Hello,

We build gluing and printing lines for plastic, glass and aluminium parts. Ink and adhesive often fail on untreated surfaces, so we want an atmospheric plasma cleaner: a power cabinet that feeds a nozzle head through a flexible line. We would take about 300 a year. It should be a middle-priced machine.

One pass must treat a band at least 45 mm wide, with the nozzle 15 mm from the work. Parts move at up to 400 mm/s, and no stripes may stay untreated. We need at least 1.1 kW in the plasma, and the operator must be able to turn it down. The supply is a 220 V, 10 A single-phase socket with the usual IEC C13 cord. Dry, oil-free air comes at 4 to 6 bar in 8 mm tube. Halls reach 35 °C, and fume extraction is in place.

The head goes on a robot that accelerates at up to 10 m/s². Our bracket has six holes for M6 screws, in two rows of three at 25 mm pitch. The head may be 100 mm wide, 170 mm high and 350 mm long, and may weigh 7 kg with its line. The line must be at least 3 m long and bend to a 150 mm radius. Parts that the arc wears must come out from the front, with the head still on its bracket.

The cabinet has 600 mm of width, 550 mm of depth with knobs and fittings, and 200 mm of height with feet. The whole machine may weigh 25 kg. Two people carry it, and the head is parked on top between jobs.

Our lines have a 15-pin D plug for start, ready, fault and a stop loop. Opening the cabinet must shut the plasma off, and a chance touch must not start it.

Any maker of industrial equipment should suit, with machining, sheet metal, plastics, castings, coil winding and electronics in house or nearby.

Regards

## Design

**A 45 mm band from one small jet**

A fixed jet treats a strip little wider than its bore. A slot would cover the band without moving parts. But a slot with the area of a 4 mm hole (12.6 mm²), spread over 45 mm, is only 0.28 mm wide. Its walls would cool the plasma before it left. A row of jets would divide the power and need several arcs.

I choose one jet that spins. The outlet lies 16.5 mm off the axis and slants outward by 30°. At 15 mm distance the jet's centre runs on a circle of 2 × (16.5 + 15 × tan 30°) = 50 mm. A 4,000 rpm motor and a 50:72 toothed belt give 2,778 rpm, or 46 turns a second. At 400 mm/s the work advances 8.6 mm per turn, and each turn crosses the band's middle twice.

**Where the high voltage is made**

The arc needs about 2 kV at 0.65 A, which is 1,300 W. A transformer in the head would keep high voltage out of the line. Its cast coil is 68 mm across even at its thinnest, though, and the head is already 310 mm long. Put behind the rest, it would make 378 mm against the 350 allowed, and load the robot.

So the transformer stays in the cabinet, and a 20 kV silicone cable runs through a steel conduit with air, earth, motor and sensor lines. Mains is rectified to 310 V and chopped at 25 kHz. With 26 primary and 4 × 130 secondary turns the ratio is 20, which gives 6.2 kV open. Resonance must lift that to about 10 kV to strike. A gapped series choke limits the current once the arc burns. The strike's 10 kV puts 500 V on the primary. As a sine, that makes the flux density in the core's middle post 500 / (2π × 25,000 × 26 × 697 mm²), below 0.2 T.

**A spindle with nothing live turning**

If electrode and nozzle turned together, the high voltage would need a sliding contact. I keep the middle still instead. A fixed hollow shaft carries the air and the electrode's rod, and the earthed nozzle turns round it.

Two 25 × 37 × 7 bearings stand 43 mm apart in one stainless sleeve. The belt pulls only 2.75 mm from the middle of the front one. One PTFE lip seal keeps the air in; on a 25 mm track it runs at π × 0.025 × 46 = 3.6 m/s. The arc's current returns through a brass slip ring and two brushes, which shunt the bearings. One 6 mm brush alone would carry 0.65 A / 0.28 cm² = 2.3 A/cm².

A motor round the spindle would need a bore above 42 mm, which means a costly frameless motor. A standard 57 mm motor beside the spindle, tensioned in slots, does the work.

**Keeping the arc's heat at the front**

The nozzle screws into a stainless barrel, and only the barrel's rear 15 mm is pressed into the aluminium nose. Between them the barrel has a waist 14 mm long, 24 mm outside and 20 mm inside. It conducts 16 × 138 × 10⁻⁶ / 0.014 = 0.16 W/K, or 24 W at a difference of 150 K. At the full 30 mm diameter that length would pass 2.8 times as much. I estimate 225 °C at the nozzle and 70 °C at the belt wheel; both need a test.

An alumina tube insulates the electrode. Four slanted 1 mm holes in a brass ring swirl the air, to hold the arc on the axis.

**A cabinet without tooling**

A moulded case of this size needs a tool that 300 a year would hardly repay, and it would not screen the inverter. Floor and sides are therefore one fold of 1.52 mm steel, with the front welded in and the rear panel and lid screwed on. The body is 500 × 395 × 159 mm on 18 mm feet. A 120 mm fan behind each side wall, one blowing in and one out, moves air across heat sink and coils, which lose roughly 120 W. A hat-shaped stiffener under the lid carries the parked head.

**What each process asks**

- Sheet steel is laser cut, bent and, except for two galvanised brackets, powder coated after welding. It needs relief slots beside short flanges, and bare metal under earth lugs.
- The head's plates and base are milled from 6061-T6 and anodised. Dowels locate the spindle; one of each pair enters a slot, so the pitches need not agree.
- Spindle parts are turned. Sleeve and shaft have their bearing seats ground, and the shaft's seal track is hardened.
- The head's cover is two bent halves welded along the top, since a brake can't fold so deep a U.
- Coils are wound on turned phenolic bobbins. The secondary is cast in epoxy under vacuum.

Motor, driver, belt, bearings, seals, fans, 24 V supply, breaker, meter, regulator, valve, ferrites, conduit and fasteners are bought.

**Order of assembly**

1. Press in the nuts and studs, weld in the front and coat. Fit feet, handles, fans and panel devices.
2. Build inverter, coils and valve unit on the bench and lower them in.
3. Draw the lines into the conduit, clamp them at the rear panel, fit it with its two inner nuts and six screws, wire up, cover the supply's terminals and close the lid.
4. In the head, press the bearings into the sleeve, pass the rotor through the support plate, and slide shaft, block and base in from behind.
5. Add motor, belt, ceramic tube, front plate, nose and nozzle.
6. Join the rear plate and the high-voltage cable, connect the rest, and close the cover. Strap the head to the lid. Test earth, insulation and leaks.

**Check against the brief**

- Band: met by geometry, 50 mm at 15 mm.
- No stripes at 400 mm/s: not shown. Where a turn's two tracks cross, the next crossing is 8.6 mm on, so the jet must treat a strip about 8 mm wide. One little wider than its 4 mm bore would leave gaps. The strip has to be measured at 15 mm; if it is too narrow, the belt drive must turn the spindle faster. A circling jet also dwells longer at the band's edges than in its middle.
- Power: designed for 1,300 W, with a knob to reduce it; to be tested.
- Mains: about 1,550 W drawn at a power factor near 0.75 gives 9.4 A. That is close to 10 A and to be tested. At 10% undervoltage the same power would draw 10.4 A, so the control must then turn the arc down. The inlet is a C14.
- Air: the 8 mm push-in inlet fits, and a regulator follows it. Whether 4 bar leaves the head its 3 bar, after the valve and 3.5 m of 4 mm bore, has to be worked out.
- 35 °C: to be tested. A 75 °C thermostat on the heat sink shuts off the power.
- Head: met, 86 × 148 × 310 mm over its screws and gland. With the line it is 5.5 kg.
- Bracket: met, six M6 threads at 25 mm pitch.
- Robot: the load is 5.5 × (9.8 + 10) = 109 N. Even if it all acted at the nozzle's tip, 257 mm from the rear row, the front row's three screws would share only 109 × 257 / 25 = 1,120 N; one M6 screw of class 8.8 bears 11 kN. How long the conduit lasts in the robot's movements is to be tested.
- Line: met, 3.5 m, with a bend radius down to 120 mm.
- Wear parts from the front: met. The nozzle unscrews while a 5 mm pin locks the spindle. The electrode takes longer, because nose and ceramic tube come off first.
- Cabinet: width and height met, depth missed; 582 mm over the handles, 465 mm over toggle and rear plug, 182 mm high over the strap's screws. The line needs about 150 mm behind the rear panel to bend. That makes 576 mm with the toggle, 26 too many. An angled gland must turn the line within 124 mm, if its cables bear that bend.
- Mass: met, 20.5 kg.
- Carrying: to be tested. The handles leave 41 − 6 = 35 mm for the fingers, since 14 mm would admit little more than bare fingertips. Four times a handle's share of 101 N pulls each of its two screws with about 4 × 101 × 38 / (2 × 5) = 1,535 N, through 1.52 mm of sheet. A test must show that this holds.
- Parking on top: met on a level bench, where the head lies flat on the stiffened lid. Nothing else would hold it there while the cabinet is carried, so a 25 mm strap with a buckle runs over it, screwed to the lid at both ends.
- Line plug: the 15-pin socket is there, with start, ready, fault and the stop loop wired to it. Which pins the buyer's plug uses must still be asked, and the wires must follow the answer.
- Opening the lid: to be tested. A switch stops the inverter, and its capacitors should fall to 60 V in about 4 s. The wires up to the breaker stay live until the cord is unplugged, and the mains wires beyond it until it is switched off. Their terminals are therefore out of a finger's reach: insulated receptacles on the filter, sunk screws in breaker and meter, a clear cover over those of the 24 V supply, and plugs of a finger-proof kind on the power board. That board's legs and joints stay bare, so the cord must be unplugged before any work inside.
- Opening the rear panel: met. With its six screws alone it would come off without moving the lid, and the switch wouldn't notice. Two studs in the panel therefore pass through the chassis's flanges, and their nuts can be reached only with the lid off. The lid must not go back on without the panel, since its switch would then close again; the manual has to say so.
- Chance start: met, by a flap over the button. A latching button could restart the plasma by itself after a power cut, or when the lid is shut or the heat sink has cooled. This one springs back, and a relay on the control board holds itself instead. Its coil is fed through the lid's switch, the stop loop and the thermostat, so each of them drops it until the next push; to be tested.
- Price: not costed. Parts and hours at 300 a year must be priced before release, to show whether it is a middle-priced machine.

Two trade-offs and one gap remain. The conduit is fixed at both ends, so changing it means opening both. The brushes wear and must be looked at with each nozzle change. The cabinet has no emergency stop of its own and relies on the line's loop; a stop button on its front must open that loop. Its place, and its wires in series with the lid's switch, have to be worked out; until then the breaker's toggle serves to switch off. The model below has neither this button nor the angled gland, and both hold up its release.

design.py (build123d, millimetres) builds the pieces and their assembly, and ends with product, the parts list, where each made piece names the folder of its shop programs. Its other words: bodies: what moves as one, the first standing still; joins: how the copies of a body hold; joints: a tree, each at 0 in the pose drawn; after: joints that move first; holds_by: the pair that keeps a setting, or hand, or load; couples: gears, screws, belts and cables; order: each copy with the way it comes from, and how far; show: about six seconds of the product at work; yearly: how many are made in a year; spec: the ratings, loads, sizes and flows of such a product; drives: what moves each axis; tools: tool points with their payload; harnesses: wires and cables with their ends, holds and runs, cut to length. Part 1 of 6:

FILE: design.py
"""Benchtop rotary air plasma treater: generator cabinet, 3.5 m conduit, and a gun with a belt-driven spinning nozzle."""

from math import asin, cos, degrees, pi, radians, sin, sqrt, tan

from build123d import *


UP, DOWN, LEFT, RIGHT, FRONT, BACK = (0, 0, 1), (0, 0, -1), (-1, 0, 0), (1, 0, 0), (0, -1, 0), (0, 1, 0)
STANDING = (Align.CENTER, Align.CENTER, Align.MIN)
HANGING = (Align.CENTER, Align.CENTER, Align.MAX)
SIDES = (-1, 1)

# ---- Fasteners and fittings
CLEAR = {3: 3.4, 4: 4.5, 5: 5.5}  # clearance holes
PITCH = {3: 0.5, 4: 0.7, 5: 0.8, 6: 1.0, 10: 1.5}
POINT = 0.3  # the height of a drill's point, as a part of its diameter
COUNTERBORE = {4: (8, 4.4), 5: (10, 5.4)}  # diameter, depth
CLINCH = {3: (4.2, 6.3, 1.5), 4: (5.4, 7.9, 2)}  # shank, body, height
STANDOFF_D = {3: 4.2, 4: 7.1}
STANDOFF_L = 10
NUT = {3: (5.5, 2.4), 4: (7, 3.2), 5: (8, 4.7)}  # across flats, height
LOCK_NUT_H = {3: 4, 4: 5}  # with the nylon insert
WASHER = {3: (3.2, 7, 0.5), 4: (4.3, 9, 0.8), 5: (5.3, 10, 1)}
LOCK_WASHER = (4.3, 8, 0.5)  # DIN 6798 A, drawn pressed flat
LUG_T, LUG_REACH, LUG_BARREL = 0.8, 15, 5
TAB, FLAG_Z, FLAG_REACH = (6.3, 0.8, 8), 11, 12  # a blade to DIN 46244; where the wire leaves its flag receptacle
DOWEL_D, DOWEL_L, DOWEL_PRESS, DOWEL_SLIP, DOWEL_DEPTH = 4, 12, 3.98, 4.02, 8  # ISO 2338; its two reamed holes, and their depth where blind
DOWEL_SLOT = 2  # of each pair of dowels one enters a slot, so much longer than wide, and the pitches needn't agree
G8, G4 = (9.73, 0.907), (13.16, 1.337)  # pipe threads G1/8 and G1/4: diameter, pitch

# ---- Cabinet: x across, y back from the front face, z up from the bench
WIDTH, DEPTH, HEIGHT = 500, 395, 159
SHEET = 1.52  # all sheet metal, and its inner bend radius
FLANGE, FLANGE_HOLE = 18, 10
FOOT_H, FOOT_D, FOOT_TIP_D, FOOT_SEAT = 18, 30, 24, 8
FLOOR_Z = FOOT_H + SHEET
TOP_Z = FOOT_H + HEIGHT
LID_Z = TOP_Z - SHEET
MID_Y, MID_Z = DEPTH / 2, FOOT_H + HEIGHT / 2
REAR_Y = DEPTH - SHEET
WALL_X = WIDTH / 2 - SHEET
LEDGE_L, FLOOR_FLANGE_L, SIDE_FLANGE_L = WIDTH - 2 * FLANGE - 2, 420, 84
RELIEF, RELIEF_Y = 1.6, REAR_Y - 2 * SHEET - 1  # slots beside the rear flanges: width, and where they end
FEET = [(s * 217, MID_Y + t * 162) for s in SIDES for t in SIDES]
LID_SIDE_SCREWS = [(s * (WIDTH / 2 - FLANGE_HOLE), MID_Y + k * 165) for s in SIDES for k in (-1, 0, 1)]
LID_HOLE, LID_SINK = 4.7, 6.72  # for ISO 10642 M3
LID_END_SCREWS = [(0, SHEET + FLANGE_HOLE), (0, REAR_Y - FLANGE_HOLE)]
REAR_SCREWS = [(s * (WIDTH / 2 - FLANGE_HOLE), (FOOT_H + LID_Z) / 2 + t * 33) for s in SIDES for t in SIDES] + [(s * 90, FOOT_H + FLANGE_HOLE) for s in SIDES]
REAR_STUDS = [(s * (WIDTH / 2 - FLANGE_HOLE), (FOOT_H + LID_Z) / 2 + 18) for s in SIDES]  # their nuts are inside, so that the rear panel stays on until the lid is off
STIFFENER_L, STIFFENER_W, STIFFENER_H, STIFFENER_BRIM, LID_STUD_X = 440, 30, 14, 12, -170
HANDLE_Z, HANDLE_CENTRES, HANDLE_REACH, HANDLE_T, HANDLE_LEG, HANDLE_BAR, HANDLE_EDGE = 160.5, 88, 41, 10, 8, 6, 0.4
HANDLE_HOLES, HANDLE_TAP = [(s * HANDLE_CENTRES / 2, 0, 0) for s in SIDES], 8
FAN, FAN_T, FAN_HOLES, FAN_Z, FAN_SCREW_L = 120, 25, 105, 92, 32
VENT_HOLE, VENT_PITCH, VENT_COUNT = 4, 6, 18
GRILLE_WIRE, GRILLE_RISE, GRILLE_EYE, GRILLE_RINGS = 1.6, 2.5, 8.5, [5.5 + 7.5 * k for k in range(8)]  # the guards inside the fans
LABEL, LABEL_Y, LABEL_Z = (42, 22), 366, 155.5

# ---- Front panel devices, all at MID_Z
BREAKER_X, BREAKER_W, BREAKER_H, BREAKER_NOSE, BREAKER_PROUD, POLE = -171, 60, 82, 45, 17, 17.5
POLES = [-BREAKER_W / 2 + (k + 0.5) * POLE for k in (0, 1)]
LEVER_DROP, LEVER_PROUD, LEVER_L, LEVER_SWING = 8.5, 14, 14, 64
SWITCH_X, SWITCH_BEZEL, SWITCH_BODY, SWITCH_PROUD, SWITCH_DEPTH, SWITCH_PORT = -80.5, 33.5, 30, 7, 27, 4
SWITCH_SCREEN, SWITCH_SCREEN_UP, KEY_T, KEY_ARC_Y, KEY_ARC_R = (23, 15), 1.5, 0.6, -1, 10
METER_X, METER_BEZEL, METER_BODY, METER_PROUD, METER_DEPTH = 23, (85, 47), (80, 42), 2, 24
METER_SCREEN, METER_SCREEN_AT = (54, 34), (1.3, 0.5)
KNOB_X, KNOB_D, KNOB_GAP, KNOB_L, KNOB_POINTER = 120.5, 24, 1.5, 16.5, -12
POT_THREAD, POT_BUSH, POT_DEPTH = (9, 0.75), 6, 14
BUTTON_X, BUTTON_BEZEL, BUTTON_LENS, BUTTON_THREAD, BUTTON_DEPTH, BUTTON_STROKE = 189.5, (28, 21.5), (21, 15.5), (16, 1), 30, 2.5
GUARD_HINGE, GUARD_SWING = (10.5, 7.5), 110  # the hinge lies above the button's middle and before the panel

# ---- Rear panel: x, z
INLET_AT, INLET_BODY, INLET_HOLES, INLET_DEPTH = (-205, 100), (27, 19.5), 40, 18  # IEC 60320 C14
FILTER, FILTER_DEPTH, FILTER_FLANGE_T, FILTER_BUSH = (28, 20.5), 47, 0.5, (7.5, 2.5)  # the filter's can encloses the inlet
EARTH_POST_AT = (-220, 66)
REMOTE_AT, REMOTE_BODY, REMOTE_HOLES, REMOTE_DEPTH = (198, 135), (27, 10), 33.3, 12  # D-sub, 15 pins
REMOTE_FLANGE, JACK_H, JACK_TAP, LOOP_PLUG_EAR = (39.2, 12.5), 5, 4, 3
GLAND_X, GLAND_THREAD, GLAND_STUB, GLAND_SEAT, GLAND_L = 84, (25, 1.5), 8, 8, 22
FERRULE_BORE, FERRULE_L = 14.4, 5  # the gland's ferrule lines the hose's cut end
BULKHEAD_X, BULKHEAD_THREAD, REGULATOR_Z = 23, (16, 1), 130

# ---- Inside the cabinet
RAIL_X, RAIL_L, RAIL_W, RAIL_H, RAIL_T, RAIL_SCREWS = BREAKER_X, 94, 35, 7.5, 1, 78  # top-hat rail TS 35 x 7.5
WELD_FLANGE, WELD_STUD_L, RAIL_SPACER_L = (5.5, 1), 8, 50  # the rail stands on two spacers behind the front panel
RAIL_POSTS = [RAIL_X + s * RAIL_SCREWS / 2 for s in SIDES]
WEB_Y = SHEET + WELD_FLANGE[1] + RAIL_SPACER_L + RAIL_T
RAIL_Y = WEB_Y - RAIL_H
BRACKET_FOOT, BRACKET_HOLE = 22, 13
ENTRY = 4  # the depth to which a wire's insulation goes into a screw terminal
INTERLOCK, INTERLOCK_HOLES = (27.8, 10.3, 15.9), [(s * 11.1, s * 5.15) for s in SIDES]  # a snap switch of size V3
ROLLER_D, ROLLER_AT, INTERLOCK_SLOT = 4.8, (23, 12), 4  # in its slots it is set so that the lid presses the roller 1 past the click
INTERLOCK_X, INTERLOCK_Y, INTERLOCK_Z = -152, WEB_Y + SHEET + INTERLOCK[1] / 2, LID_Z - ROLLER_AT[1] - ROLLER_D / 2
SUPPLY_AT, SUPPLY, SUPPLY_HOLES = (-20, 72.5), (159, 97, 30), (110, 66)
DRIVER_AT, DRIVER, DRIVER_HOLES = (135, 360), (80, 55, 25), 88
LINE_CHOKE_AT, LINE_CORE, LINE_WINDOW, LINE_CHOKE_HOLES = (34, 352), (32, 66, 55), (11, 33), (46, 54)  # EI 66
LINE_COIL = (52, 42)
EAR_T = 1.5
DUCT_W, DUCT_H, DUCT_WALL, DUCT_PITCH, DUCT_SLOT, DUCT_SILL = 25, 40, 1.2, 10, 6.5, 2
DUCT_NECK, DUCT_BEAD, DUCT_LIP = 1.7, 0.6, 5  # the fingers' tips step in, and the cover's lips snap under their beads
CROSS_DUCT_X, CROSS_DUCT_Y, CROSS_DUCT_L = 10, 138.5, 360  # it butts on the right duct, and stops short of the left one, which is for mains only
SIDE_DUCT_X, SIDE_DUCT_L = 205, 160
SIDE_DUCT_Y = CROSS_DUCT_Y + (SIDE_DUCT_L - DUCT_W) / 2
BOARD_T, BOARD_CORNER, BOARD_HOLE, LEG_HOLE = 1.6, 2, 3.2, 1.6
BOARD_Z = FOOT_H + STANDOFF_L
CONTROL_AT, CONTROL, POWER_AT, POWER = (155, 67.5), (150, 95), (-95, 302), (190, 160)
CONTROL_POSTS = [(CONTROL_AT[0] + x, CONTROL_AT[1] + s * 42.5) for x in (-70, 0, 70) for s in SIDES]
POWER_POSTS = [(-185, 272), (-185, 308), (-185, 377), (-106, 289), (-80, 377), (-5, 227), (-5, 308), (-5, 377)]
SINK_X, SINK_Y, SINK_L, SINK_H, SINK_BASE, SINK_SCREWS, SINK_TAP = -105, 220, 170, 110, 8, (-65, 0, 65), 10
FIN_L, FIN_T, FIN_COUNT = 32, 2.5, 9
CHIP_Z, CHIP_PAD_T, CHIP_T, LEG_Y = 53, 1, 5, 6.5  # screw height; the legs stand LEG_Y behind the sink
TRANSISTOR_XS, TRANSISTOR_LEGS = [-135 + 26 * k for k in range(4)], (-5.45, 0, 5.45)  # TO-247: emitter, collector, gate
RECTIFIER_X, RECTIFIER_LEGS = -168, (-12.5, -5, 2.5, 12.5)  # GBJ: minus, both mains legs, plus
THERMOSTAT_X, THERMOSTAT_Z = -118, 95
# The middles of the two boards' sockets: x, y in the cabinet
POWER_TERMINALS = {"mains": (-180, 359), "meter": (-108, 364), "line choke": (-62, 360), "bridge": (-29, 300), "control": (-94, 275), "thermostat": (THERMOSTAT_X, 275)}
CONTROL_TERMINALS = {"supply": (98, 107), "interlock": (112, 107), "power board": (135, 107), "intake fan": (167, 107), "exhaust fan": (179, 107), "pressure": (90, 45), "knob": (KNOB_X, 32),
                     "button": (BUTTON_X, 46), "remote": (198, 64), "driver": (203, 80), "speed": (208, 93), "valve": (213, 104)}
XH, PH = dict(pitch=2.5), dict(pitch=2)
# Series and poles of the wafer sockets: on a board each plug fits its own socket only, but for the two fans, whose pins are alike
PLUGS = {"intake fan": (XH, 2), "exhaust fan": (XH, 2), "pressure": (XH, 3), "speed": (XH, 4), "valve": (XH, 5), "interlock": (XH, 6), "remote": (XH, 10),
         "driver": (PH, 2), "knob": (PH, 3), "button": (PH, 4), "thermostat": (XH, 2)}
# The ribbon between the boards passes the sink's end on the floor; a post in place of one board screw holds it high over the mains parts
RIBBON_X, RIBBON_T, RIBBON_FLOOR_Y, RIBBON_POST, RIBBON_POST_H, RIBBON_POST_STUD = -6, 1, 180, POWER_POSTS[5], 55, 8
RIBBON_CLIP, RIBBON_ARM_Y, RIBBON_CLIP_SEAT = (25, 18, 4), -6.5, 1.5

# ---- Step-up transformer and series choke
DECK_AT, DECK, DECK_T, DECK_HOLES = (95, 215), (180, 124), 6.35, (164, 108)
DECK_Z = BOARD_Z + DECK_T
TRANSFORMER_X, CHOKE_X = 148, 38
EC90 = dict(width=90, height=45, depth=30, post=30, window=70, room=35.5)  # one core half; the coils also fit its limits: post 31, window 68.5, room 35
CHOKE_GAP = 16  # between the two posts: each is ground back by half of it
PRIMARY = dict(bore=31.4, tube=34.4, flange=42, length=69.4, winding=41)
CHOKE = PRIMARY | dict(flange=48.4, winding=47.4)
CHEEK, LEAD_R, LEAD_NOTCH, WRAP_T = 2, 19, 3.2, 0.5
JACKET_BORE, JACKET_D, JACKET_END, TOWER_D, TOWER_X = 42.4, 68, 4, 18, 47
SECONDARY_BORE, SECONDARY_TUBE, SECONDARY_WINDING, SECONDARY_RIB, SECONDARY_L = 49, 52, 60.8, 61.4, PRIMARY["length"] - 2 * JACKET_END
SECTION_W, SECTION_PITCH, SECTION_COUNT = 11, 13.5, 4
SECTION_ZS = [SECONDARY_L / 2 + (k - (SECTION_COUNT - 1) / 2) * SECTION_PITCH - SECTION_W / 2 for k in range(SECTION_COUNT)]  # on the bobbin
SECTION_RIB = SECTION_PITCH - SECTION_W
CROSSOVER_W, CROSSOVER_T = 2.4, 1  # the slots in the ribs, and the sleeved wire ends that lie in them
START_R, FINISH_R = SECONDARY_TUBE / 2 + 0.2, SECONDARY_WINDING / 2 - 0.2 - CROSSOVER_T  # the floors of the starts' deep slots and of the last turns' shallow one
INSERT_D, INSERT_L, INSERT_TAIL_D, INSERT_SEAT_D, INSERT_TAP, INSERT_GROOVE = 9, 12, 2, 2.05, 7, (7, 5, 7)
INSERT_ZS = [SECTION_ZS[0] - (SECTION_RIB + INSERT_TAIL_D) / 2, SECTION_ZS[-1] + SECTION_W + (SECTION_RIB + INSERT_TAIL_D) / 2]  # in the bobbin's cheeks: earthed end, live end
TOWER_ZS = [JACKET_END + z for z in INSERT_ZS]
COIL_Z = DECK_Z + EC90["height"] - EC90["room"]
CORE_TOP = DECK_Z + 2 * EC90["height"]
YOKE_W, YOKE_T, CORE_PAD_T, TIE_OFFSET = 20, 6.35, 1, 6
CORE_XS, TIE_YS = (TRANSFORMER_X, CHOKE_X), [s * (EC90["width"] / 2 + TIE_OFFSET) for s in SIDES]
# Posts on the deck carry the high-voltage cable, and the loom of pilot tube and meter cable
POST_H, POST_TAP, CLIP_T, CLIP_REACH, LOOM_CLIP, LEAD_CLIP = 70, 12, 1, 10, 8, 6
LOOM_X, LOOM_YS, LEAD_X, LEAD_Y = 3, (177, 253), TRANSFORMER_X - TOWER_X - LUG_BARREL / 2, 260
CABLE_POSTS = [(LOOM_X + CLIP_REACH, y) for y in LOOM_YS] + [(LEAD_X + CLIP_REACH, LEAD_Y)]
CLIP_Z = DECK_Z + POST_H

# ---- Air: inlet and regulator in the rear panel, valve and tee along x at AIR_Y, AIR_Z
TEE_X, AIR_Y, AIR_Z = GLAND_X + 4, 321, 104
TEE_BRANCH, ELBOW_BRANCH, BRANCH_L, PORT_L = 22, 17, 22, 8
VALVE_L, VALVE_W, VALVE_HOLES, VALVE_HOLE_DROP, VALVE_STROKE, VALVE_STANDOFF = 40, 22, 16, 10, 2, 12
VALVE_PLUG, VALVE_PLUG_Z, VALVE_PLUG_MOUTH, VALVE_PLUG_TAP = (28, 21, 25), 29.5, (28, 0, 15), 6  # EN 175301-803 form B
REGULATOR, REGULATOR_NECK = 40, (28, 1)
VALVE_X = TEE_X + TEE_BRANCH + VALVE_L / 2
ELBOW_X = VALVE_X + VALVE_L / 2 + ELBOW_BRANCH
REGULATOR_X, REGULATOR_Y = ELBOW_X - ELBOW_BRANCH - REGULATOR / 2, REAR_Y - REGULATOR / 2
AIR_WEB_Y = AIR_Y - VALVE_W / 2 - VALVE_STANDOFF
AIR_BRACKET_L, AIR_WEB_H, AIR_FOOT_HOLES = 84, 85, 70
AIR_WEB_HOLES = [(s * VALVE_HOLES / 2, 0, AIR_Z - VALVE_HOLE_DROP - FLOOR_Z) for s in SIDES]
BRACKET_SCREWS = [(VALVE_X + s * AIR_FOOT_HOLES / 2, AIR_WEB_Y + SHEET - BRACKET_HOLE) for s in SIDES]
EARTH_STUDS = {(-205, 330): (90,), (-226, 330): (90,), (36, 291): (0, 45), (-150, 66): (-30, 15)}  # inlet, rear post, transformer, auxiliary supply: the ways that their lugs point

# ---- Self-adhesive mounts for cable ties: what each sticks to, its place, and the way that it faces
TIE_MOUNT, TIE_MOUNT_H, TIE_SLOT = 19, 4.5, (4, 1.5)
YOKE_TOP = CORE_TOP + CORE_PAD_T + YOKE_T
TIE_MOUNTS = {
    "mains rear": ("Chassis-1", (-SIDE_DUCT_X, 298, FLOOR_Z), UP),
    "mains front": ("Chassis-1", (-SIDE_DUCT_X, 104, FLOOR_Z), UP),
    "interlock floor": ("Chassis-1", (-155, 108, FLOOR_Z), UP),
    "driver floor": ("Chassis-1", (197, 305, FLOOR_Z), UP),
    "remote floor": ("Chassis-1", (203, 342, FLOOR_Z), UP),
    "mains wall": ("Chassis-1", (-WALL_X, 66, 110), RIGHT),
    "lid wall": ("Chassis-1", (-WALL_X, 335, 140), RIGHT),
    "fan wall": ("Chassis-1", (WALL_X, 112, FAN_Z), LEFT),
    "pressure left": ("Front panel-1", (-35, SHEET, 63), BACK),
    "pressure right": ("Front panel-1", (70, SHEET, 63), BACK),
    "interlock bracket": ("Rail bracket-1", (INTERLOCK_X, WEB_Y + SHEET, 105), BACK),
    "bridge yoke": ("Transformer yoke-2", (CHOKE_X, 245, YOKE_TOP), UP),
    "choke yoke": ("Transformer yoke-2", (CHOKE_X, DECK_AT[1], YOKE_TOP), UP),
    "primary yoke": ("Transformer yoke-1", (TRANSFORMER_X, DECK_AT[1], YOKE_TOP), UP),
    "speed bracket": ("Air bracket-1", (158, AIR_WEB_Y + SHEET, 62), BACK),
    "meter left": ("Rear panel-1", (-75, REAR_Y, 105), FRONT),
    "meter right": ("Rear panel-1", (-20, REAR_Y, 105), FRONT),
    "remote panel": ("Rear panel-1", (REMOTE_AT[0], REAR_Y, 85), FRONT),
}

# ---- Gun: origin on the spindle axis in the front face, y up, z toward the conduit
GUN_AT, GUN_HEADING = (2, 186), 35  # its place on the lid, and the angle of its axis from +x
GUN_W, GUN_H, GUN_L, AXIS_H = 82, 148, 163, 48
GUN = Location(Plane((*GUN_AT, TOP_Z + AXIS_H), x_dir=(-sin(radians(GUN_HEADING)), cos(radians(GUN_HEADING)), 0), z_dir=(cos(radians(GUN_HEADING)), sin(radians(GUN_HEADING)), 0)))
FRONT_T, FRONT_EDGE, SUPPORT_T = 16, 0.8, 10
FRONT_WALL, BASE_T, REAR_T, REAR_CORNER = 5, 12, 10, 2
FRAME_TAP, COVER_TAP, SENSOR_TAP, BLOCK_TAP, EARTH_TAP = 13, 8, 7.5, 11, 9  # depths of thread
FRAME_Z = FRONT_T + SUPPORT_T
REAR_Z = GUN_L - REAR_T
BASE_Y = BASE_T - AXIS_H
INNER_W = GUN_W - 2 * SHEET  # the seats of the cover's screws, to which its free lower edges spring
COVER_PLAY, COVER_LEAD_IN, BASE_EDGE, SEAM_RELIEF, COVER_HOLE = 0.6, 6, 0.8, (10, 1.2), 5  # play on each side and under the roof; the relief's radius and depth
FRONT_SCREWS = [(s * 34, y) for s in SIDES for y in (-25, 91)]
FRAME_SCREWS, FRAME_DOWELS = ([(s * x, BASE_T / 2 - AXIS_H) for s in SIDES] for x in (20, 10))
COVER_MID, COVER_L, COVER_EDGE_Y = (FRAME_Z + GUN_L) / 2, GUN_L - FRAME_Z - 0.4, 0.8 - AXIS_H
COVER_SCREW_Y, COVER_SCREW_ZS = BASE_T / 2 - AXIS_H, [COVER_MID + s * 62 for s in SIDES]
STRAP_W, STRAP_FOOT, STRAP_SCREW_X, STRAP_BUCKLE = 25, 64, 54, (6, 45, 32)  # the strap over the parked gun is as thick as the sheet
STRAP_SCREWS = [(GUN * Pos(s * STRAP_SCREW_X, -AXIS_H, COVER_MID)).position for s in SIDES]  # on the lid
SLOT, SLOT_PITCH, SLOT_COUNT, SLOT_MID_Y = (25, 2.5), (36.5, 9.6), (3, 11), 14.5
MOUNT_HOLES = [(x, z) for x in (-25, 0, 25) for z in (107, 132)]  # M6 on a 25 grid, for the robot's bracket
SENSOR_CLIP, SENSOR_CLIP_AT, CLIP_TAP = 3, (-25, BASE_Y, 90), 7.5
SADDLE, SADDLE_SEAT, SADDLES = (13, 8, 6.5), 1.5, [(-18, 10), (-18, 68), (-30, 39)]  # tie mounts on the rear plate: at both ends of the sensor's plug pair, and on a post for its loop
SADDLE_POST_H, SADDLE_POST_STUD = 30, 5
STRIP_AT, STRIP, STRIP_PITCH, STRIP_TAP = (18, 55), (28, 20, 7), 10, 6  # the motor's terminal strip, on the rear plate

NOSE_FLANGE_D, NOSE_FLANGE_T, NOSE_PROUD, NOSE_PCD, NOSE_SCREWS, NOSE_TURN, NOSE_SINK = 68, 8, 4, 58, 6, 8, 4
NOSE_L, NOSE_D, NECK_D, NECK_L, TAPER_L, NOSE_FILLET, NOSE_GAP = 97, 46, 36, 22, 21, 5, 0.75
PILOT_D, PILOT_L, NOSE_SEAL_CORD, NOSE_SEAL_D, NOSE_SEAL_W = 44, 5, 1.5, 46.4, 2
NOSE_SEAT_Z = NOSE_FLANGE_T - NOSE_PROUD
NOSE_Z = NOSE_SEAT_Z - NOSE_L
NOZZLE_L, NOZZLE_SEAM, HEAD_D, HEAD_T, NOZZLE_TURN = 31, 0.5, 43, 5.5, 270
NOZZLE_FLATS = (32, 8, 19)  # across, from, to
DISH_D, DISH_DRILL, DISH_STEP, DISH_DEPTH, BALANCE_HOLE = 22.5, 10, 1, 10, (7, 3)
OUTLET_D, OUTLET_R, OUTLET_SLANT, OUTLET_TURN = 4, 16.5, 30, -40  # a band of 50 at 15 from the work
NOZZLE_Z = NOSE_Z - NOZZLE_SEAM - NOZZLE_L

# ---- Spindle and electrode
EDGE, SLIP, TIGHT = 0.3, 0.04, 0.04  # a broken edge; what a spigot is under its bore, and a pressed one over
NOZZLE_THREAD, NOZZLE_STUB, THROAT_D, FUNNEL_D = (26, 1.5), 11, 8, 20
BARREL_D, BARREL_BORE, BARREL_L, BARREL_COLLAR, BARREL_GRIP, BARREL_TIGHT = 30, 20, 51, (33, 3), 15, 0.07
BARREL_WAIST, NOSE_MOUTH = (24, 17, 31), 32.5  # the heat break: the waist's diameter, from, to, and the nose's bore round it
BEARING, FRONT_BEARING_Z = (25, 37, 7), 10  # two 6805, in one sleeve and on one journal
CIRCLIP_GROOVE, CIRCLIP_T, CIRCLIP_BACK, CIRCLIP_LUG = (23.9, 1.3), 1.2, 3, 4.4  # DIN 471 for 25
ROTOR_SEAL = (25, 40, 7)  # DIN 3760 sizes: shaft h11, seat H8
SLEEVE_END_Z, SLEEVE_FLANGE_T, RING_SEAT_D, SLEEVE_TAIL_D, SLEEVE_BORE = 60, 2.5, 49, 42, 34
REAR_BEARING_Z = SLEEVE_END_Z - BEARING[2]
RING_SCREW_R, RING_SCREW_SINK = 28.5, 0.2
LOCK_HOLE, LOCK_DEPTH, LOCK_Z = 5.1, 4.5, FRONT_T + SUPPORT_T / 2  # a 5 pin through the support plate holds the spindle while the nozzle is changed
SLIP_RING_Z, SLIP_RING_D, MAGNET_Z, MAGNET_SEAT_R, MAGNET_POCKET, MAGNET_ANGLES = 35, 58, 44, 25.7, 6.1, (0, 120, 240)
SENSOR_HOLES, SENSOR_H = 26, 5.5
SHAFT_Z, SHAFT_END_Z, SHAFT_D, SHAFT_FLATS, SHAFT_THREAD, SHAFT_STUB = -20, 112, 30, 26, (24, 1), 13
WAVE_WASHER, WAVE_COUNT, WAVE_H = (25.5, 31, 0.3), 3, 1.1  # as fitted; it is 2.6 high when free, and preloads both bearings with 40 N
BLOCK_Z, BLOCK_T, BLOCK_W, CAP_T, CAP_SCREW_X, BLOCK_SCREW_X, BLOCK_DOWEL_X = 64, 20, 66, 12, 22.5, 22.5, 12
BLOCK_MID = BLOCK_Z + BLOCK_T / 2
BLOCK_EARTH_AT = (-22, -12)
AIR_PORT_Z, AIR_PORT_Y, AIR_PORT_TAP, AIR_BORE = 91.5, SHAFT_FLATS / 2, 6.5, 16
BANJO_STUB, BANJO_H, BANJO_REACH = 5, 8, 21
CERAMIC_Z, CERAMIC_ROOM, CERAMIC_TIP_D, CERAMIC_TIP_L, CERAMIC_BORE, CERAMIC_SEAT_Z, SEAL_GAP = -52, 20, 18, 18, 14, 84, 1.6
CERAMIC_D = CERAMIC_ROOM - 0.1
PLUG_Z, PLUG_HEAD_D, PLUG_HEAD_L, PLUG_STEM_D, PLUG_STUB, PLUG_GROOVE, CABLE_BORE = 58, 17, 14, 11, 11, 2.8, 5.8
PLUG_FLANGE_D, PLUG_FLANGE_T, PLUG_SCREW_R, PLUG_SCREW_TAP = 29.6, 6, 11.5, 7.5
CABLE_D, PACKING_THREAD, PACKING_TAP, PACKING_SEAT, PACKING_PROUD, PACKING_HEAD = 5.5, (12, 1), 8.5, (9, 17), 3, (15, 4)  # seat, head: diameter, length
PACKING_RINGS, PACKING_GAP = 3, 1.9  # O-rings, and the length that each is left; the seat squeezes them onto the cable by 12 %
KEEPER_D, KEEPER_LIP = 28, 3
ROD_Z, ROD_D, ROD_FRONT_THREAD, ROD_FRONT_STUD, ROD_REAR_THREAD, ROD_REAR_STUD = -12, 7.9, 5, 13, 6, 15
ROD_SOCKET, CONTACT_PIN_L, CONTACT_CUP = (3, 10), 8, (4, 8)  # socket, solder cup: diameter, length
SWIRL_T, SWIRL_HOLE, SWIRL_R, SWIRL_SLANT, SWIRL_COUNT = 5, 1, 5.2, 30, 4
SWIRL_SPOT, SWIRL_HOLE_L = 1.5, 4.5  # a spot face at each end of a slanted hole, and the length left between them
ELECTRODE_L, ELECTRODE_D, ELECTRODE_BODY_L, ELECTRODE_TAP, PIN_D = 36, 9, 14, 9.5, 4
BRUSH_R, BRUSH_ANGLES, BRUSH_D, BRUSH_L, BRUSH_SPRING_L = 25, (-90, -25), 6, 16, 13  # either brush carries the arc's current alone
BRUSHES = [Vector(BRUSH_R, 0).rotate(Axis.Z, angle) for angle in BRUSH_ANGLES]
BRUSH_DISC, BRUSH_CAP, DOG_POINT = (8, 2), (10, 12), (7, 2.5)  # diameter, length; the cap is a set screw to ISO 4028
BRUSH_SPRING_Z = SLEEVE_END_Z + BRUSH_L
HOLDER_THREAD, HOLDER_GAP, HOLDER_WELL = (12, 1), 1.5, BRUSH_DISC[1] + BRUSH_CAP[1]
HOLDER_Z = SLEEVE_END_Z + HOLDER_GAP
HOLDER_L = BRUSH_SPRING_Z + BRUSH_SPRING_L + HOLDER_WELL - HOLDER_Z

# ---- Belt drive, HTD 3M
BELT_PITCH, BELT_TEETH, BELT_W, BELT_BACK, PITCH_LINE = 3, 104, 6, 1.18, 0.38
RING_TEETH, PULLEY_TEETH = 72, 50
WHEEL_GROOVE, BELT_TOOTH, FLANK = (1.28, 0.91, 0.3), (1.22, 0.87, 0.26), 7  # 3M to JB/T 7512: height, radius of the crown, radius at the lands; the flanks' angle
RING_R, PULLEY_R = (n * BELT_PITCH / (2 * pi) for n in (RING_TEETH, PULLEY_TEETH))
BELT_SPANS = BELT_TEETH * BELT_PITCH - pi * (RING_R + PULLEY_R)
MOTOR_Y = (BELT_SPANS + sqrt(BELT_SPANS**2 - 8 * (RING_R - PULLEY_R) ** 2)) / 4
RING_Z, RING_T = NOSE_SEAT_Z + SLEEVE_FLANGE_T, 8.5
BELT_Z = RING_Z + RING_T / 2
PULLEY_T, PULLEY_SPIGOT, PULLEY_FLANGE_D, PULLEY_FLANGE_T, PULLEY_THREAD_R, PULLEY_KEY_HOLE = 7, 40, 52, 1.2, 14, 4.2
MOTOR, MOTOR_L, MOTOR_HOLES, MOTOR_PILOT, MOTOR_SHAFT, MOTOR_FLAT, TENSION = 57, 75, 47.14, 38.1, 8, 3.5, 3  # NEMA 23 face

CONDUIT_D, CONDUIT_ROOT, CONDUIT_BORE, RIB_PITCH = 19, 16.8, 15, 5
COIL_R, COIL_Y, COIL_TURNS, COIL_PITCH = 130, 580, 3.5, 21  # such a conduit may bend to a radius of 120
DROOP_START, DROOP_R, DROOP_ANGLE, BOOT_END = 14, 232, 54, 70
GLAND_Z = CONDUIT_D / 2 + COIL_TURNS * COIL_PITCH
# Diameters of its lines. They are laid up in this order as a rope of 18 turns, so that each is as long as the others however the conduit bends: air and earth flank the high voltage
LINES = {"air": 6, "high voltage": CABLE_D, "earth": 4.2, "sensor": SENSOR_CLIP, "motor": 4.8}

# ---- Strain relief inside each gland: x and y as in the gun, z along the lines from the gun to the cabinet
CLAMP_HOLES = {"high voltage": (0, 0), "motor": (10.5, 0), "earth": (0, -11), "sensor": (6.5, -11)}  # the air tube passes over it, and is held by its collets
CLAMP_X, CLAMP_W, CLAMP_T, CLAMP_CAP_H, CLAMP_BED, CLAMP_GRIP = 5.5, 38, 8, 7, (52, 16), 0.92  # drawn shut, its holes have this part of the cables' diameters
CLAMP_BED_Y = CLAMP_HOLES["earth"][1]
CLAMP_SCREW_XS, CLAMP_MOUNTS = [CLAMP_X + s * 13.5 for s in SIDES], [(CLAMP_X + s * 21, CLAMP_BED_Y - 10) for s in SIDES]
CLAMP_TAP, CLAMP_SETBACK = 10, 20  # it stands so far inside the face that the gland seats on
CLAMP_SPACER = (4.3, 8, CLAMP_SETBACK - REAR_T)


# ======== Sketches and features that several pieces share

def at(point, way=UP):
    """A place whose z axis points along way."""
    return Location(Plane(point, z_dir=way))


def on_front(x, up=0, proud=0):
    """A place on the front panel: x to the right, y up, z out of the panel."""
    return Location((x, -proud, MID_Z + up), (90, 0, 0))


def on_rear(x, z, proud=0):
    """A place on the rear panel: y up, z out of the panel."""
    return Location(Plane((x, DEPTH + proud, z), x_dir=LEFT, z_dir=BACK))


def on_spindle(z, turn=0):
    return GUN * Location((0, 0, z), (0, 0, turn))


def corners(across, along, centre=(0, 0)):
    return [(centre[0] + s * across / 2, centre[1] + t * along / 2) for s in SIDES for t in SIDES]


def bolt_circle(radius, count, first=0):
    return [Vector(radius, 0).rotate(Axis.Z, first + 360 * k / count) for k in range(count)]


def outline(points, plane=Plane.XY):
    with BuildSketch(plane) as sketch:
        with BuildLine():
            Polyline(*points, close=True)
        make_face()
    return sketch.sketch


def half_section(*points):
    """The half section of a turned piece, from (diameter, z) corners."""
    return outline([(d / 2, z) for d, z in points], Plane.XZ)


def chamfered(side, points):
    ends = [(points[0][0] - side, points[0][1]), *points, (points[-1][0] - side, points[-1][1])]
    profile = []
    for before, (d, z, *size), after in zip(ends, points, ends[2:]):
        legs = [Vector((other[0] - d) / 2, other[1] - z).normalized() * size[0] for other in (before, after)] if size else [Vector()]
        profile += [(d + 2 * leg.X, z + leg.Y) for leg in legs]
    return profile


def turned(*points):
    """An outer profile from (diameter, z) corners with z rising; a third number chamfers that corner."""
    return chamfered(1, points)


def bored(*points):
    """The same for a bore."""
    return chamfered(-1, points)


def bar_section(outside):
    return half_section((0, outside[0][1]), *outside, (0, outside[-1][1]))


def wall_section(outside, inside):
    return half_section(*outside, *inside[::-1])


def groove(d, root, start, end):
    """The corners of a groove in the diameter d."""
    return [(d, start), (root, start), (root, end), (d, end)]


def disc(d, z=0, centre=(0, 0)):
    with BuildSketch(Plane.XY.offset(z)) as sketch:
        with Locations(centre):
            Circle(d / 2)
    return sketch.sketch


def folded(points, plane):
    """The section of a sheet with square bends; the points follow one face, with the metal on their left."""
    face = [Vector(p) for p in points]
    ways = [(b - a).normalized() for a, b in zip(face, face[1:])]
    lefts = [Vector(-w.Y, w.X) * SHEET for w in ways]
    other = [p + a + b for p, a, b in zip(face, [Vector(), *lefts], [*lefts, Vector()])]
    with BuildSketch(plane) as sketch:
        with BuildLine():
            Polyline(*face, *other[::-1], close=True)
        make_face()
        for k in range(1, len(face) - 1):
            outer, inner = (face[k], other[k]) if ways[k - 1].cross(ways[k]).Z > 0 else (other[k], face[k])
            fillet(sketch.vertices().sort_by_distance(outer)[0], 2 * SHEET)
            fillet(sketch.vertices().sort_by_distance(inner)[0], SHEET)
    return sketch.sketch


def rounded(size, radius, z=0, centre=(0, 0)):
    with BuildSketch(Plane.XY.offset(z)) as sketch:
        with Locations(centre):
            RectangleRounded(*size, radius)
    return sketch.sketch


def hexagon(flats, z=0):
    with BuildSketch(Plane.XY.offset(z)) as sketch:
        RegularPolygon(flats / 2, 6, major_radius=False)
    return sketch.sketch


def drill(points, way, d, depth):
    """Flat-bottomed or through holes from the points, along way."""
    with Locations(*[at(p, way) for p in points]):
        Cylinder(d / 2, depth, align=STANDING, mode=Mode.SUBTRACT)


def blind_hole(points, way, d, depth):
    """Holes that end in the drill's point."""
    with BuildPart() as hole:
        revolve(half_section((0, 0), (d, 0), (d, depth), (0, depth + POINT * d)), Axis.Z)
    with Locations(*[at(p, way) for p in points]):
        add(hole.part, mode=Mode.SUBTRACT)


def tap(points, way, d, depth):
    """Blind tapped holes: the thread, and three pitches of core hole under it."""
    blind_hole(points, way, d - PITCH[d], depth + 3 * PITCH[d])
    drill(points, way, d, depth)


def mill_flats(across, start, end, turn=0, count=2):
    """Flats on a turned piece."""
    with Locations((0, 0, start)):
        with PolarLocations(across / 2, count, start_angle=turn):
            Box(across / 2, across, end - start, align=(Align.MIN, Align.CENTER, Align.MIN), mode=Mode.SUBTRACT)


def counterbore(points, way, d, through):
    drill(points, way, CLEAR[d], through)
    drill(points, way, *COUNTERBORE[d])


def make_ring(bore, outside, length):
    with BuildPart() as ring:
        Cylinder(outside / 2, length, align=STANDING)
        Hole(bore / 2)
    return ring.part


# ======== Cabinet: sheet metal

def vent_field(plane):
    """The square holes before a fan, less those under its four screws."""
    reach = (VENT_COUNT - 1) * VENT_PITCH / 2
    with BuildSketch(plane) as sketch:
        grid = [p.position for p in GridLocations(VENT_PITCH, VENT_PITCH, VENT_COUNT, VENT_COUNT).local_locations]
        with Locations(*[p for p in grid if abs(p.X) + abs(p.Y) < 2 * reach]):
            Rectangle(VENT_HOLE, VENT_HOLE)
        with Locations(*corners(FAN_HOLES, FAN_HOLES)):
            Circle(CLEAR[4] / 2)
    return sketch.sketch


BOARD_POSTS = CONTROL_POSTS + POWER_POSTS
BOARD_SCREWS = [p for p in BOARD_POSTS if p != RIBBON_POST]
DECK_POSTS = corners(*DECK_HOLES, DECK_AT)
UNIT_SCREWS = [(DRIVER_AT[0] + s * DRIVER_HOLES / 2, DRIVER_AT[1]) for s in SIDES] + corners(*LINE_CHOKE_HOLES, LINE_CHOKE_AT)
FLOOR_NUTS = UNIT_SCREWS + BRACKET_SCREWS
SUPPLY_SCREWS = corners(*SUPPLY_HOLES, SUPPLY_AT)
SINK_FEET = [(SINK_X + x, SINK_Y - SINK_BASE / 2) for x in SINK_SCREWS]
FLOOR_HOLES = [(FEET + FLOOR_NUTS, CLINCH[4][0]), (BOARD_POSTS, STANDOFF_D[3]), (DECK_POSTS, STANDOFF_D[4]), (SUPPLY_SCREWS, CLEAR[3]), (SINK_FEET, CLEAR[4]), (EARTH_STUDS, 4)]


def make_chassis():
    """Floor and both sides in one fold, with flanges for the lid and the rear panel. Origin under the front edge's middle."""
    x, top, end = WIDTH / 2, HEIGHT - SHEET, RELIEF_Y
    with BuildPart() as chassis:
        extrude(folded([(FLANGE - x, top), (-x, top), (-x, 0), (x, 0), (x, top), (x - FLANGE, top)], Plane.XZ.offset(-SHEET)), REAR_Y - SHEET, BACK)
        # rear flanges between their reliefs
        with BuildSketch(Plane.XZ.offset(-end)):
            Rectangle(FLOOR_FLANGE_L + 2 * RELIEF, 4 * SHEET)
            with Locations((0, top / 2)):
                Rectangle(WIDTH, SIDE_FLANGE_L + 2 * RELIEF)
        extrude(amount=end - REAR_Y, mode=Mode.SUBTRACT)
        extrude(folded([(x, end), (x, REAR_Y), (x - FLANGE, REAR_Y)], Plane.XY.offset(top / 2)), SIDE_FLANGE_L / 2, both=True)
        extrude(folded([(FLANGE - x, REAR_Y), (-x, REAR_Y), (-x, end)], Plane.XY.offset(top / 2)), SIDE_FLANGE_L / 2, both=True)
        extrude(folded([(end, 0), (REAR_Y, 0), (REAR_Y, FLANGE)], Plane.YZ), FLOOR_FLANGE_L / 2, both=True)
        drill([(sx, REAR_Y, z - FOOT_H) for sx, z in REAR_SCREWS], FRONT, CLINCH[3][0], SHEET)
        drill([(sx, REAR_Y, z - FOOT_H) for sx, z in REAR_STUDS], FRONT, CLEAR[4] + 0.4, SHEET)
        drill([(sx, y, top) for sx, y in LID_SIDE_SCREWS], DOWN, CLINCH[3][0], SHEET)
        # holes in the floor
        with BuildSketch():
            for points, d in FLOOR_HOLES:
                with Locations(*points):
                    Circle(d / 2)
        extrude(amount=SHEET, mode=Mode.SUBTRACT)
        drill([(-x, MID_Y + s * HANDLE_CENTRES / 2, HANDLE_Z - FOOT_H) for s in SIDES], RIGHT, CLEAR[4], WIDTH)
        # vents in both sides
        extrude(vent_field(Plane((-x, MID_Y, FAN_Z - FOOT_H), x_dir=BACK, z_dir=RIGHT)), WIDTH, RIGHT, mode=Mode.SUBTRACT)
    return chassis.part


def make_front_panel():
    with BuildPart() as panel:
        with BuildSketch() as face:
            Rectangle(WIDTH, HEIGHT)
            fillet(face.vertices().group_by(Axis.Y)[0], 2 * SHEET)
            for x, (w, h) in ((BREAKER_X, (BREAKER_W + 0.4, BREAKER_NOSE + 0.4)), (SWITCH_X, (SWITCH_BODY, SWITCH_BODY)), (METER_X, METER_BODY)):
                with Locations((x, 0)):
                    Rectangle(w + 0.4, h + 0.4, mode=Mode.SUBTRACT)
            for x, (d, _) in ((KNOB_X, POT_THREAD), (BUTTON_X, BUTTON_THREAD)):
                with Locations((x, 0)):
                    Circle(d / 2 + 0.15, mode=Mode.SUBTRACT)
        extrude(amount=SHEET)
    return panel.part


def make_rear_panel():
    # x and y as on the front panel
    with BuildPart() as panel:
        with BuildSketch() as face:
            with Locations((0, -SHEET / 2)):
                Rectangle(WIDTH - 2 * SHEET, HEIGHT - SHEET)
            fillet(face.vertices(), 2 * SHEET)
            for (x, z), (w, h), holes in ((INLET_AT, FILTER, INLET_HOLES), (REMOTE_AT, REMOTE_BODY, REMOTE_HOLES)):
                with Locations((x, z - MID_Z)):
                    Rectangle(w + 0.4, h + 0.4, mode=Mode.SUBTRACT)
                    with GridLocations(holes, 0, 2, 1):
                        Circle(1.6, mode=Mode.SUBTRACT)
            necks = (((GLAND_X, GLAND_Z), GLAND_THREAD), ((BULKHEAD_X, REGULATOR_Z), BULKHEAD_THREAD), ((REGULATOR_X, REGULATOR_Z), REGULATOR_NECK))
            posts = [(GLAND_X + x, GLAND_Z + y) for x, y in CLAMP_MOUNTS]
            for points, d in ((REAR_SCREWS, CLEAR[3] + 0.4), ([EARTH_POST_AT], CLEAR[5]), (REAR_STUDS, 4), (posts, STANDOFF_D[4]), *(([point], d + 0.4) for point, (d, _) in necks)):
                with Locations(*[(x, z - MID_Z) for x, z in points]):
                    Circle(d / 2, mode=Mode.SUBTRACT)
        extrude(amount=SHEET)
    return panel.part


def make_lid_ledge():
    # an angle behind the front and the rear panel that carries the lid
    with BuildPart() as ledge:
        extrude(folded([(FLANGE, 0), (0, 0), (0, -FLANGE)], Plane.YZ), LEDGE_L / 2, both=True)
        drill([(0, FLANGE_HOLE, 0)], DOWN, CLINCH[3][0], SHEET)
    return ledge.part

def make_lid():
    seam = SHEET + 0.3
    with BuildPart() as lid:
        extrude(rounded((WIDTH, DEPTH - seam), 1, centre=(0, (DEPTH + seam) / 2)), SHEET)
        drill([(p.X, p.Y, 0) for p in STRAP_SCREWS], UP, CLINCH[4][0], SHEET)
        with Locations(*[(x, y, SHEET) for x, y in LID_SIDE_SCREWS + LID_END_SCREWS]):
            CounterSinkHole(LID_HOLE / 2, LID_SINK / 2, counter_sink_angle=90)
    return lid.part


def make_lid_stiffener():
    # a hat section under the gun's place
    y, brim = STIFFENER_W / 2, STIFFENER_W / 2 + STIFFENER_BRIM + SHEET
    with BuildPart() as stiffener:
        extrude(folded([(brim, 0), (y, 0), (y, -STIFFENER_H), (-y, -STIFFENER_H), (-y, 0), (-brim, 0)], Plane.YZ), STIFFENER_L / 2, both=True)
        drill([(LID_STUD_X, 0, -STIFFENER_H)], DOWN, 4, SHEET)
    return stiffener.part


def handle_bow():
    with BuildSketch() as bow:
        Rectangle(HANDLE_CENTRES + HANDLE_LEG, HANDLE_REACH, align=(Align.CENTER, Align.MIN))
        Rectangle(HANDLE_CENTRES - HANDLE_LEG, HANDLE_REACH - HANDLE_BAR, align=(Align.CENTER, Align.MIN), mode=Mode.SUBTRACT)
        fillet(bow.vertices().group_by(Axis.Y)[1], 5)
        fillet(bow.vertices().group_by(Axis.Y)[-1], 11)
    return bow.sketch


def make_handle():
    with BuildPart() as handle:
        extrude(handle_bow(), HANDLE_T / 2, both=True)
        chamfer(handle.edges().group_by(Axis.Z)[0] + handle.edges().group_by(Axis.Z)[-1], HANDLE_EDGE)
        tap(HANDLE_HOLES, BACK, 4, HANDLE_TAP)
    return handle.part


def make_rating_plate():
    with BuildPart() as plate:
        extrude(rounded(LABEL, 1.5), 0.3)
    return plate.part


def make_rail_bracket():
    """A plate behind the rail, with a tab for the lid interlock. The breaker gets its six tails at the bench; with their far ends undone and two screws out, all this lifts out as one."""
    tab_x, tab_z = INTERLOCK_X - RAIL_X, INTERLOCK_Z - MID_Z
    with BuildPart() as bracket:
        with BuildSketch() as plate:
            Rectangle(RAIL_L, RAIL_W)
            with Locations((tab_x, 0)):
                Rectangle(36, tab_z + 12, align=(Align.CENTER, Align.MIN))
            fillet(plate.vertices(), 3)
            with GridLocations(RAIL_SCREWS, 0, 2, 1):
                Circle(CLEAR[4] / 2, mode=Mode.SUBTRACT)
            with Locations((tab_x, tab_z)), Locations(*INTERLOCK_HOLES):
                SlotCenterToCenter(INTERLOCK_SLOT, CLEAR[3], rotation=90, mode=Mode.SUBTRACT)
        extrude(amount=SHEET)
    return bracket.part


def make_air_bracket():
    # the valve stands off its web
    with BuildPart() as bracket:
        extrude(folded([(SHEET - BRACKET_FOOT, 0), (SHEET, 0), (SHEET, AIR_WEB_H)], Plane.YZ), AIR_BRACKET_L / 2, both=True)
        drill(AIR_WEB_HOLES, BACK, STANDOFF_D[4], SHEET)
        drill([(s * AIR_FOOT_HOLES / 2, SHEET - BRACKET_HOLE) for s in SIDES], UP, CLEAR[4], SHEET)
    return bracket.part


# ======== Cabinet: inverter, transformer and choke

SINK_FACE_HOLES = [(x - SINK_X, 0, CHIP_Z - FLOOR_Z) for x in (*TRANSISTOR_XS, RECTIFIER_X)]
SINK_FOOT_HOLES = [(x, -SINK_BASE / 2, 0) for x in SINK_SCREWS]
SINK_THERMOSTAT_HOLE = (THERMOSTAT_X - SINK_X, 0, THERMOSTAT_Z - FLOOR_Z)
CHIP_LEGS = [x + leg for x in TRANSISTOR_XS for leg in TRANSISTOR_LEGS] + [RECTIFIER_X + leg for leg in RECTIFIER_LEGS]


def sink_profile():
    with BuildSketch(Plane.YZ) as profile:
        Rectangle(SINK_BASE, SINK_H, align=(Align.MAX, Align.MIN))
        with Locations((-SINK_BASE - FIN_L / 2, SINK_H / 2)):
            with GridLocations(0, (SINK_H - FIN_T) / (FIN_COUNT - 1), 1, FIN_COUNT):
                Rectangle(FIN_L, FIN_T)
        fillet(profile.vertices().group_by(Axis.X)[1], 2)
        fillet(profile.vertices().group_by(Axis.X)[0], 1)
    return profile.sketch


def make_heat_sink():
    with BuildPart() as sink:
        extrude(sink_profile(), SINK_L / 2, both=True)
        drill(SINK_FACE_HOLES, FRONT, 3, SINK_BASE)
        drill([SINK_THERMOSTAT_HOLE], FRONT, 4, SINK_BASE)
        tap(SINK_FOOT_HOLES, UP, 4, SINK_TAP)
    return sink.part


def bare_board(centre, size, *drilling):
    with BuildPart() as board:
        extrude(rounded(size, BOARD_CORNER), BOARD_T)
        for points, d in drilling:
            drill([Vector(p) - centre for p in points], UP, d, BOARD_T)
    return board.part


def make_power_board():
    """Shrouded fuse, main, soft-start and dump relays, DC link, full bridge with isolated gate drives, resonant capacitor and both current sensors."""
    return bare_board(POWER_AT, POWER, (POWER_POSTS, BOARD_HOLE), ([(x, SINK_Y + LEG_Y) for x in CHIP_LEGS], LEG_HOLE))


def make_control_board():
    """Controller, phase-shift modulator, interlock chain with a start relay that holds itself, and the inputs and drivers of valve, fans, motor and remote port."""
    return bare_board(CONTROL_AT, CONTROL, (CONTROL_POSTS, BOARD_HOLE))


DECK_DRILLING = corners(*DECK_HOLES) + [(x - DECK_AT[0], y) for x in CORE_XS for y in TIE_YS] + [(x - DECK_AT[0], y - DECK_AT[1]) for x, y in CABLE_POSTS]


def make_coil_deck():
    with BuildPart() as deck:
        extrude(rounded(DECK, 5), DECK_T)
        drill(DECK_DRILLING, UP, CLEAR[4], DECK_T)
    return deck.part


def make_transformer_yoke():
    """The choke has the same."""
    with BuildPart() as bar:
        extrude(rounded((YOKE_W, 2 * TIE_YS[1] + 16), 4), YOKE_T)
        drill([(0, y) for y in TIE_YS], UP, CLEAR[4], YOKE_T)
    return bar.part


def make_core_pad():
    with BuildPart() as pad:
        extrude(rounded((YOKE_W, EC90["width"] - 2), 2), CORE_PAD_T)
    return pad.part


def bobbin(bore, tube, flange, length, **_):
    with BuildPart() as former:
        revolve(half_section((bore, 0), (flange, 0), (flange, CHEEK), (tube, CHEEK), (tube, length - CHEEK), (flange, length - CHEEK), (flange, length), (bore, length)), Axis.Z)
        with BuildSketch(Plane.XY.offset(length)):  # notches for the two leads
            with PolarLocations(LEAD_R + 2.5, 2):
                SlotCenterToCenter(5, LEAD_NOTCH)
        extrude(amount=-CHEEK, mode=Mode.SUBTRACT)
    return former.part


def make_primary_bobbin():
    return bobbin(**PRIMARY)


def make_choke_bobbin():
    return bobbin(**CHOKE)


def make_primary_winding():
    """26 turns for 13 A: three litz wires of 1.45 side by side, 13 turns down and 13 up, 61 long and 3 deep. 310 V at 25 kHz gives 0.19 T."""
    return make_ring(PRIMARY["tube"], PRIMARY["winding"], PRIMARY["length"] - 2 * CHEEK)


def make_choke_winding():
    """36 turns of litz wire of 2.9, 18 down and 18 up, 55 long and 5.9 deep. Its 0.13 mH limit the arc's current: 0.27 T at the strike's 34 A, 0.31 T at the 40 A trip."""
    return make_ring(CHOKE["tube"], CHOKE["winding"], CHOKE["length"] - 2 * CHEEK)


def make_primary_wrap():
    """Aramid paper between the mains side and the secondary."""
    return make_ring(PRIMARY["winding"], PRIMARY["winding"] + 2 * WRAP_T, PRIMARY["length"] - 2 * CHEEK)


def make_choke_wrap():
    """Aramid paper between the winding and the core's outer legs."""
    return make_ring(CHOKE["winding"], CHOKE["winding"] + 2 * WRAP_T, CHOKE["length"] - 2 * CHEEK)


def make_secondary_section():
    """130 turns in seven layers with film between them; four in series give 20 to 1, 6.2 kV before the resonant rise. The origin is in its middle.

    The sections lie in two pairs, wound against each other. Within a pair the two starts are joined, and the pairs by their last turns.
    So both ends of the secondary are outer turns, no lead passes the layers, and the turns next to each terminal have its potential.
    """
    with BuildPart() as section:
        Cylinder(SECONDARY_WINDING / 2, SECTION_W)
        Hole(SECONDARY_TUBE / 2)
        for floor, side in ((START_R, STANDING), (FINISH_R, HANGING)):  # each end reaches to the middle of a rib
            with Locations((-floor - CROSSOVER_T / 2, 0)):
                Box(CROSSOVER_T, CROSSOVER_T, SECTION_PITCH / 2, align=side)
    return section.part


SECTION_PLACES = [Location((0, 0, JACKET_END + z + SECTION_W / 2), (180 * (k % 2), 0, 0)) for k, z in enumerate(SECTION_ZS)]
CROSSOVERS = [(FINISH_R, *INSERT_ZS), *[(START_R, z + SECTION_W / 2, z + SECTION_W / 2 + SECTION_PITCH) for z in SECTION_ZS[::2]]]  # floor, from, to


def make_secondary_bobbin():
    """The foot at its earthed end fits the casting mould's core and stands on its floor, so that the resin's cover is even."""
    with BuildPart() as former:
        add(make_ring(SECONDARY_BORE, SECONDARY_RIB, SECONDARY_L))
        with Locations((0, 0, -JACKET_END)):
            add(make_ring(JACKET_BORE, SECONDARY_RIB, JACKET_END))
        with Locations(*[(0, 0, z) for z in SECTION_ZS]):
            add(make_ring(SECONDARY_TUBE, SECONDARY_RIB, SECTION_W), mode=Mode.SUBTRACT)
        for floor, start, end in CROSSOVERS:
            with BuildSketch(Plane.YZ.offset(-floor)), Locations((0, (start + end) / 2)):
                SlotCenterToCenter(end - start, CROSSOVER_W, rotation=90)
            extrude(amount=-SECONDARY_RIB, mode=Mode.SUBTRACT)
        drill([(-SECONDARY_TUBE / 2, 0, z) for z in INSERT_ZS], LEFT, INSERT_SEAT_D, SECONDARY_RIB)
    return former.part


INSERT_END, TOWER_L = TOWER_X - SECONDARY_TUBE / 2, TOWER_X - SECONDARY_WINDING / 2
INSERT_OUTSIDE = [(INSERT_D, 0), *groove(INSERT_D, *INSERT_GROOVE), (INSERT_D, INSERT_L - 1), (INSERT_D - 2, INSERT_L), (INSERT_TAIL_D, INSERT_L), (INSERT_TAIL_D, INSERT_END)]
TOWER_PLACES = [at((-TOWER_X, 0, z), RIGHT) for z in TOWER_ZS]
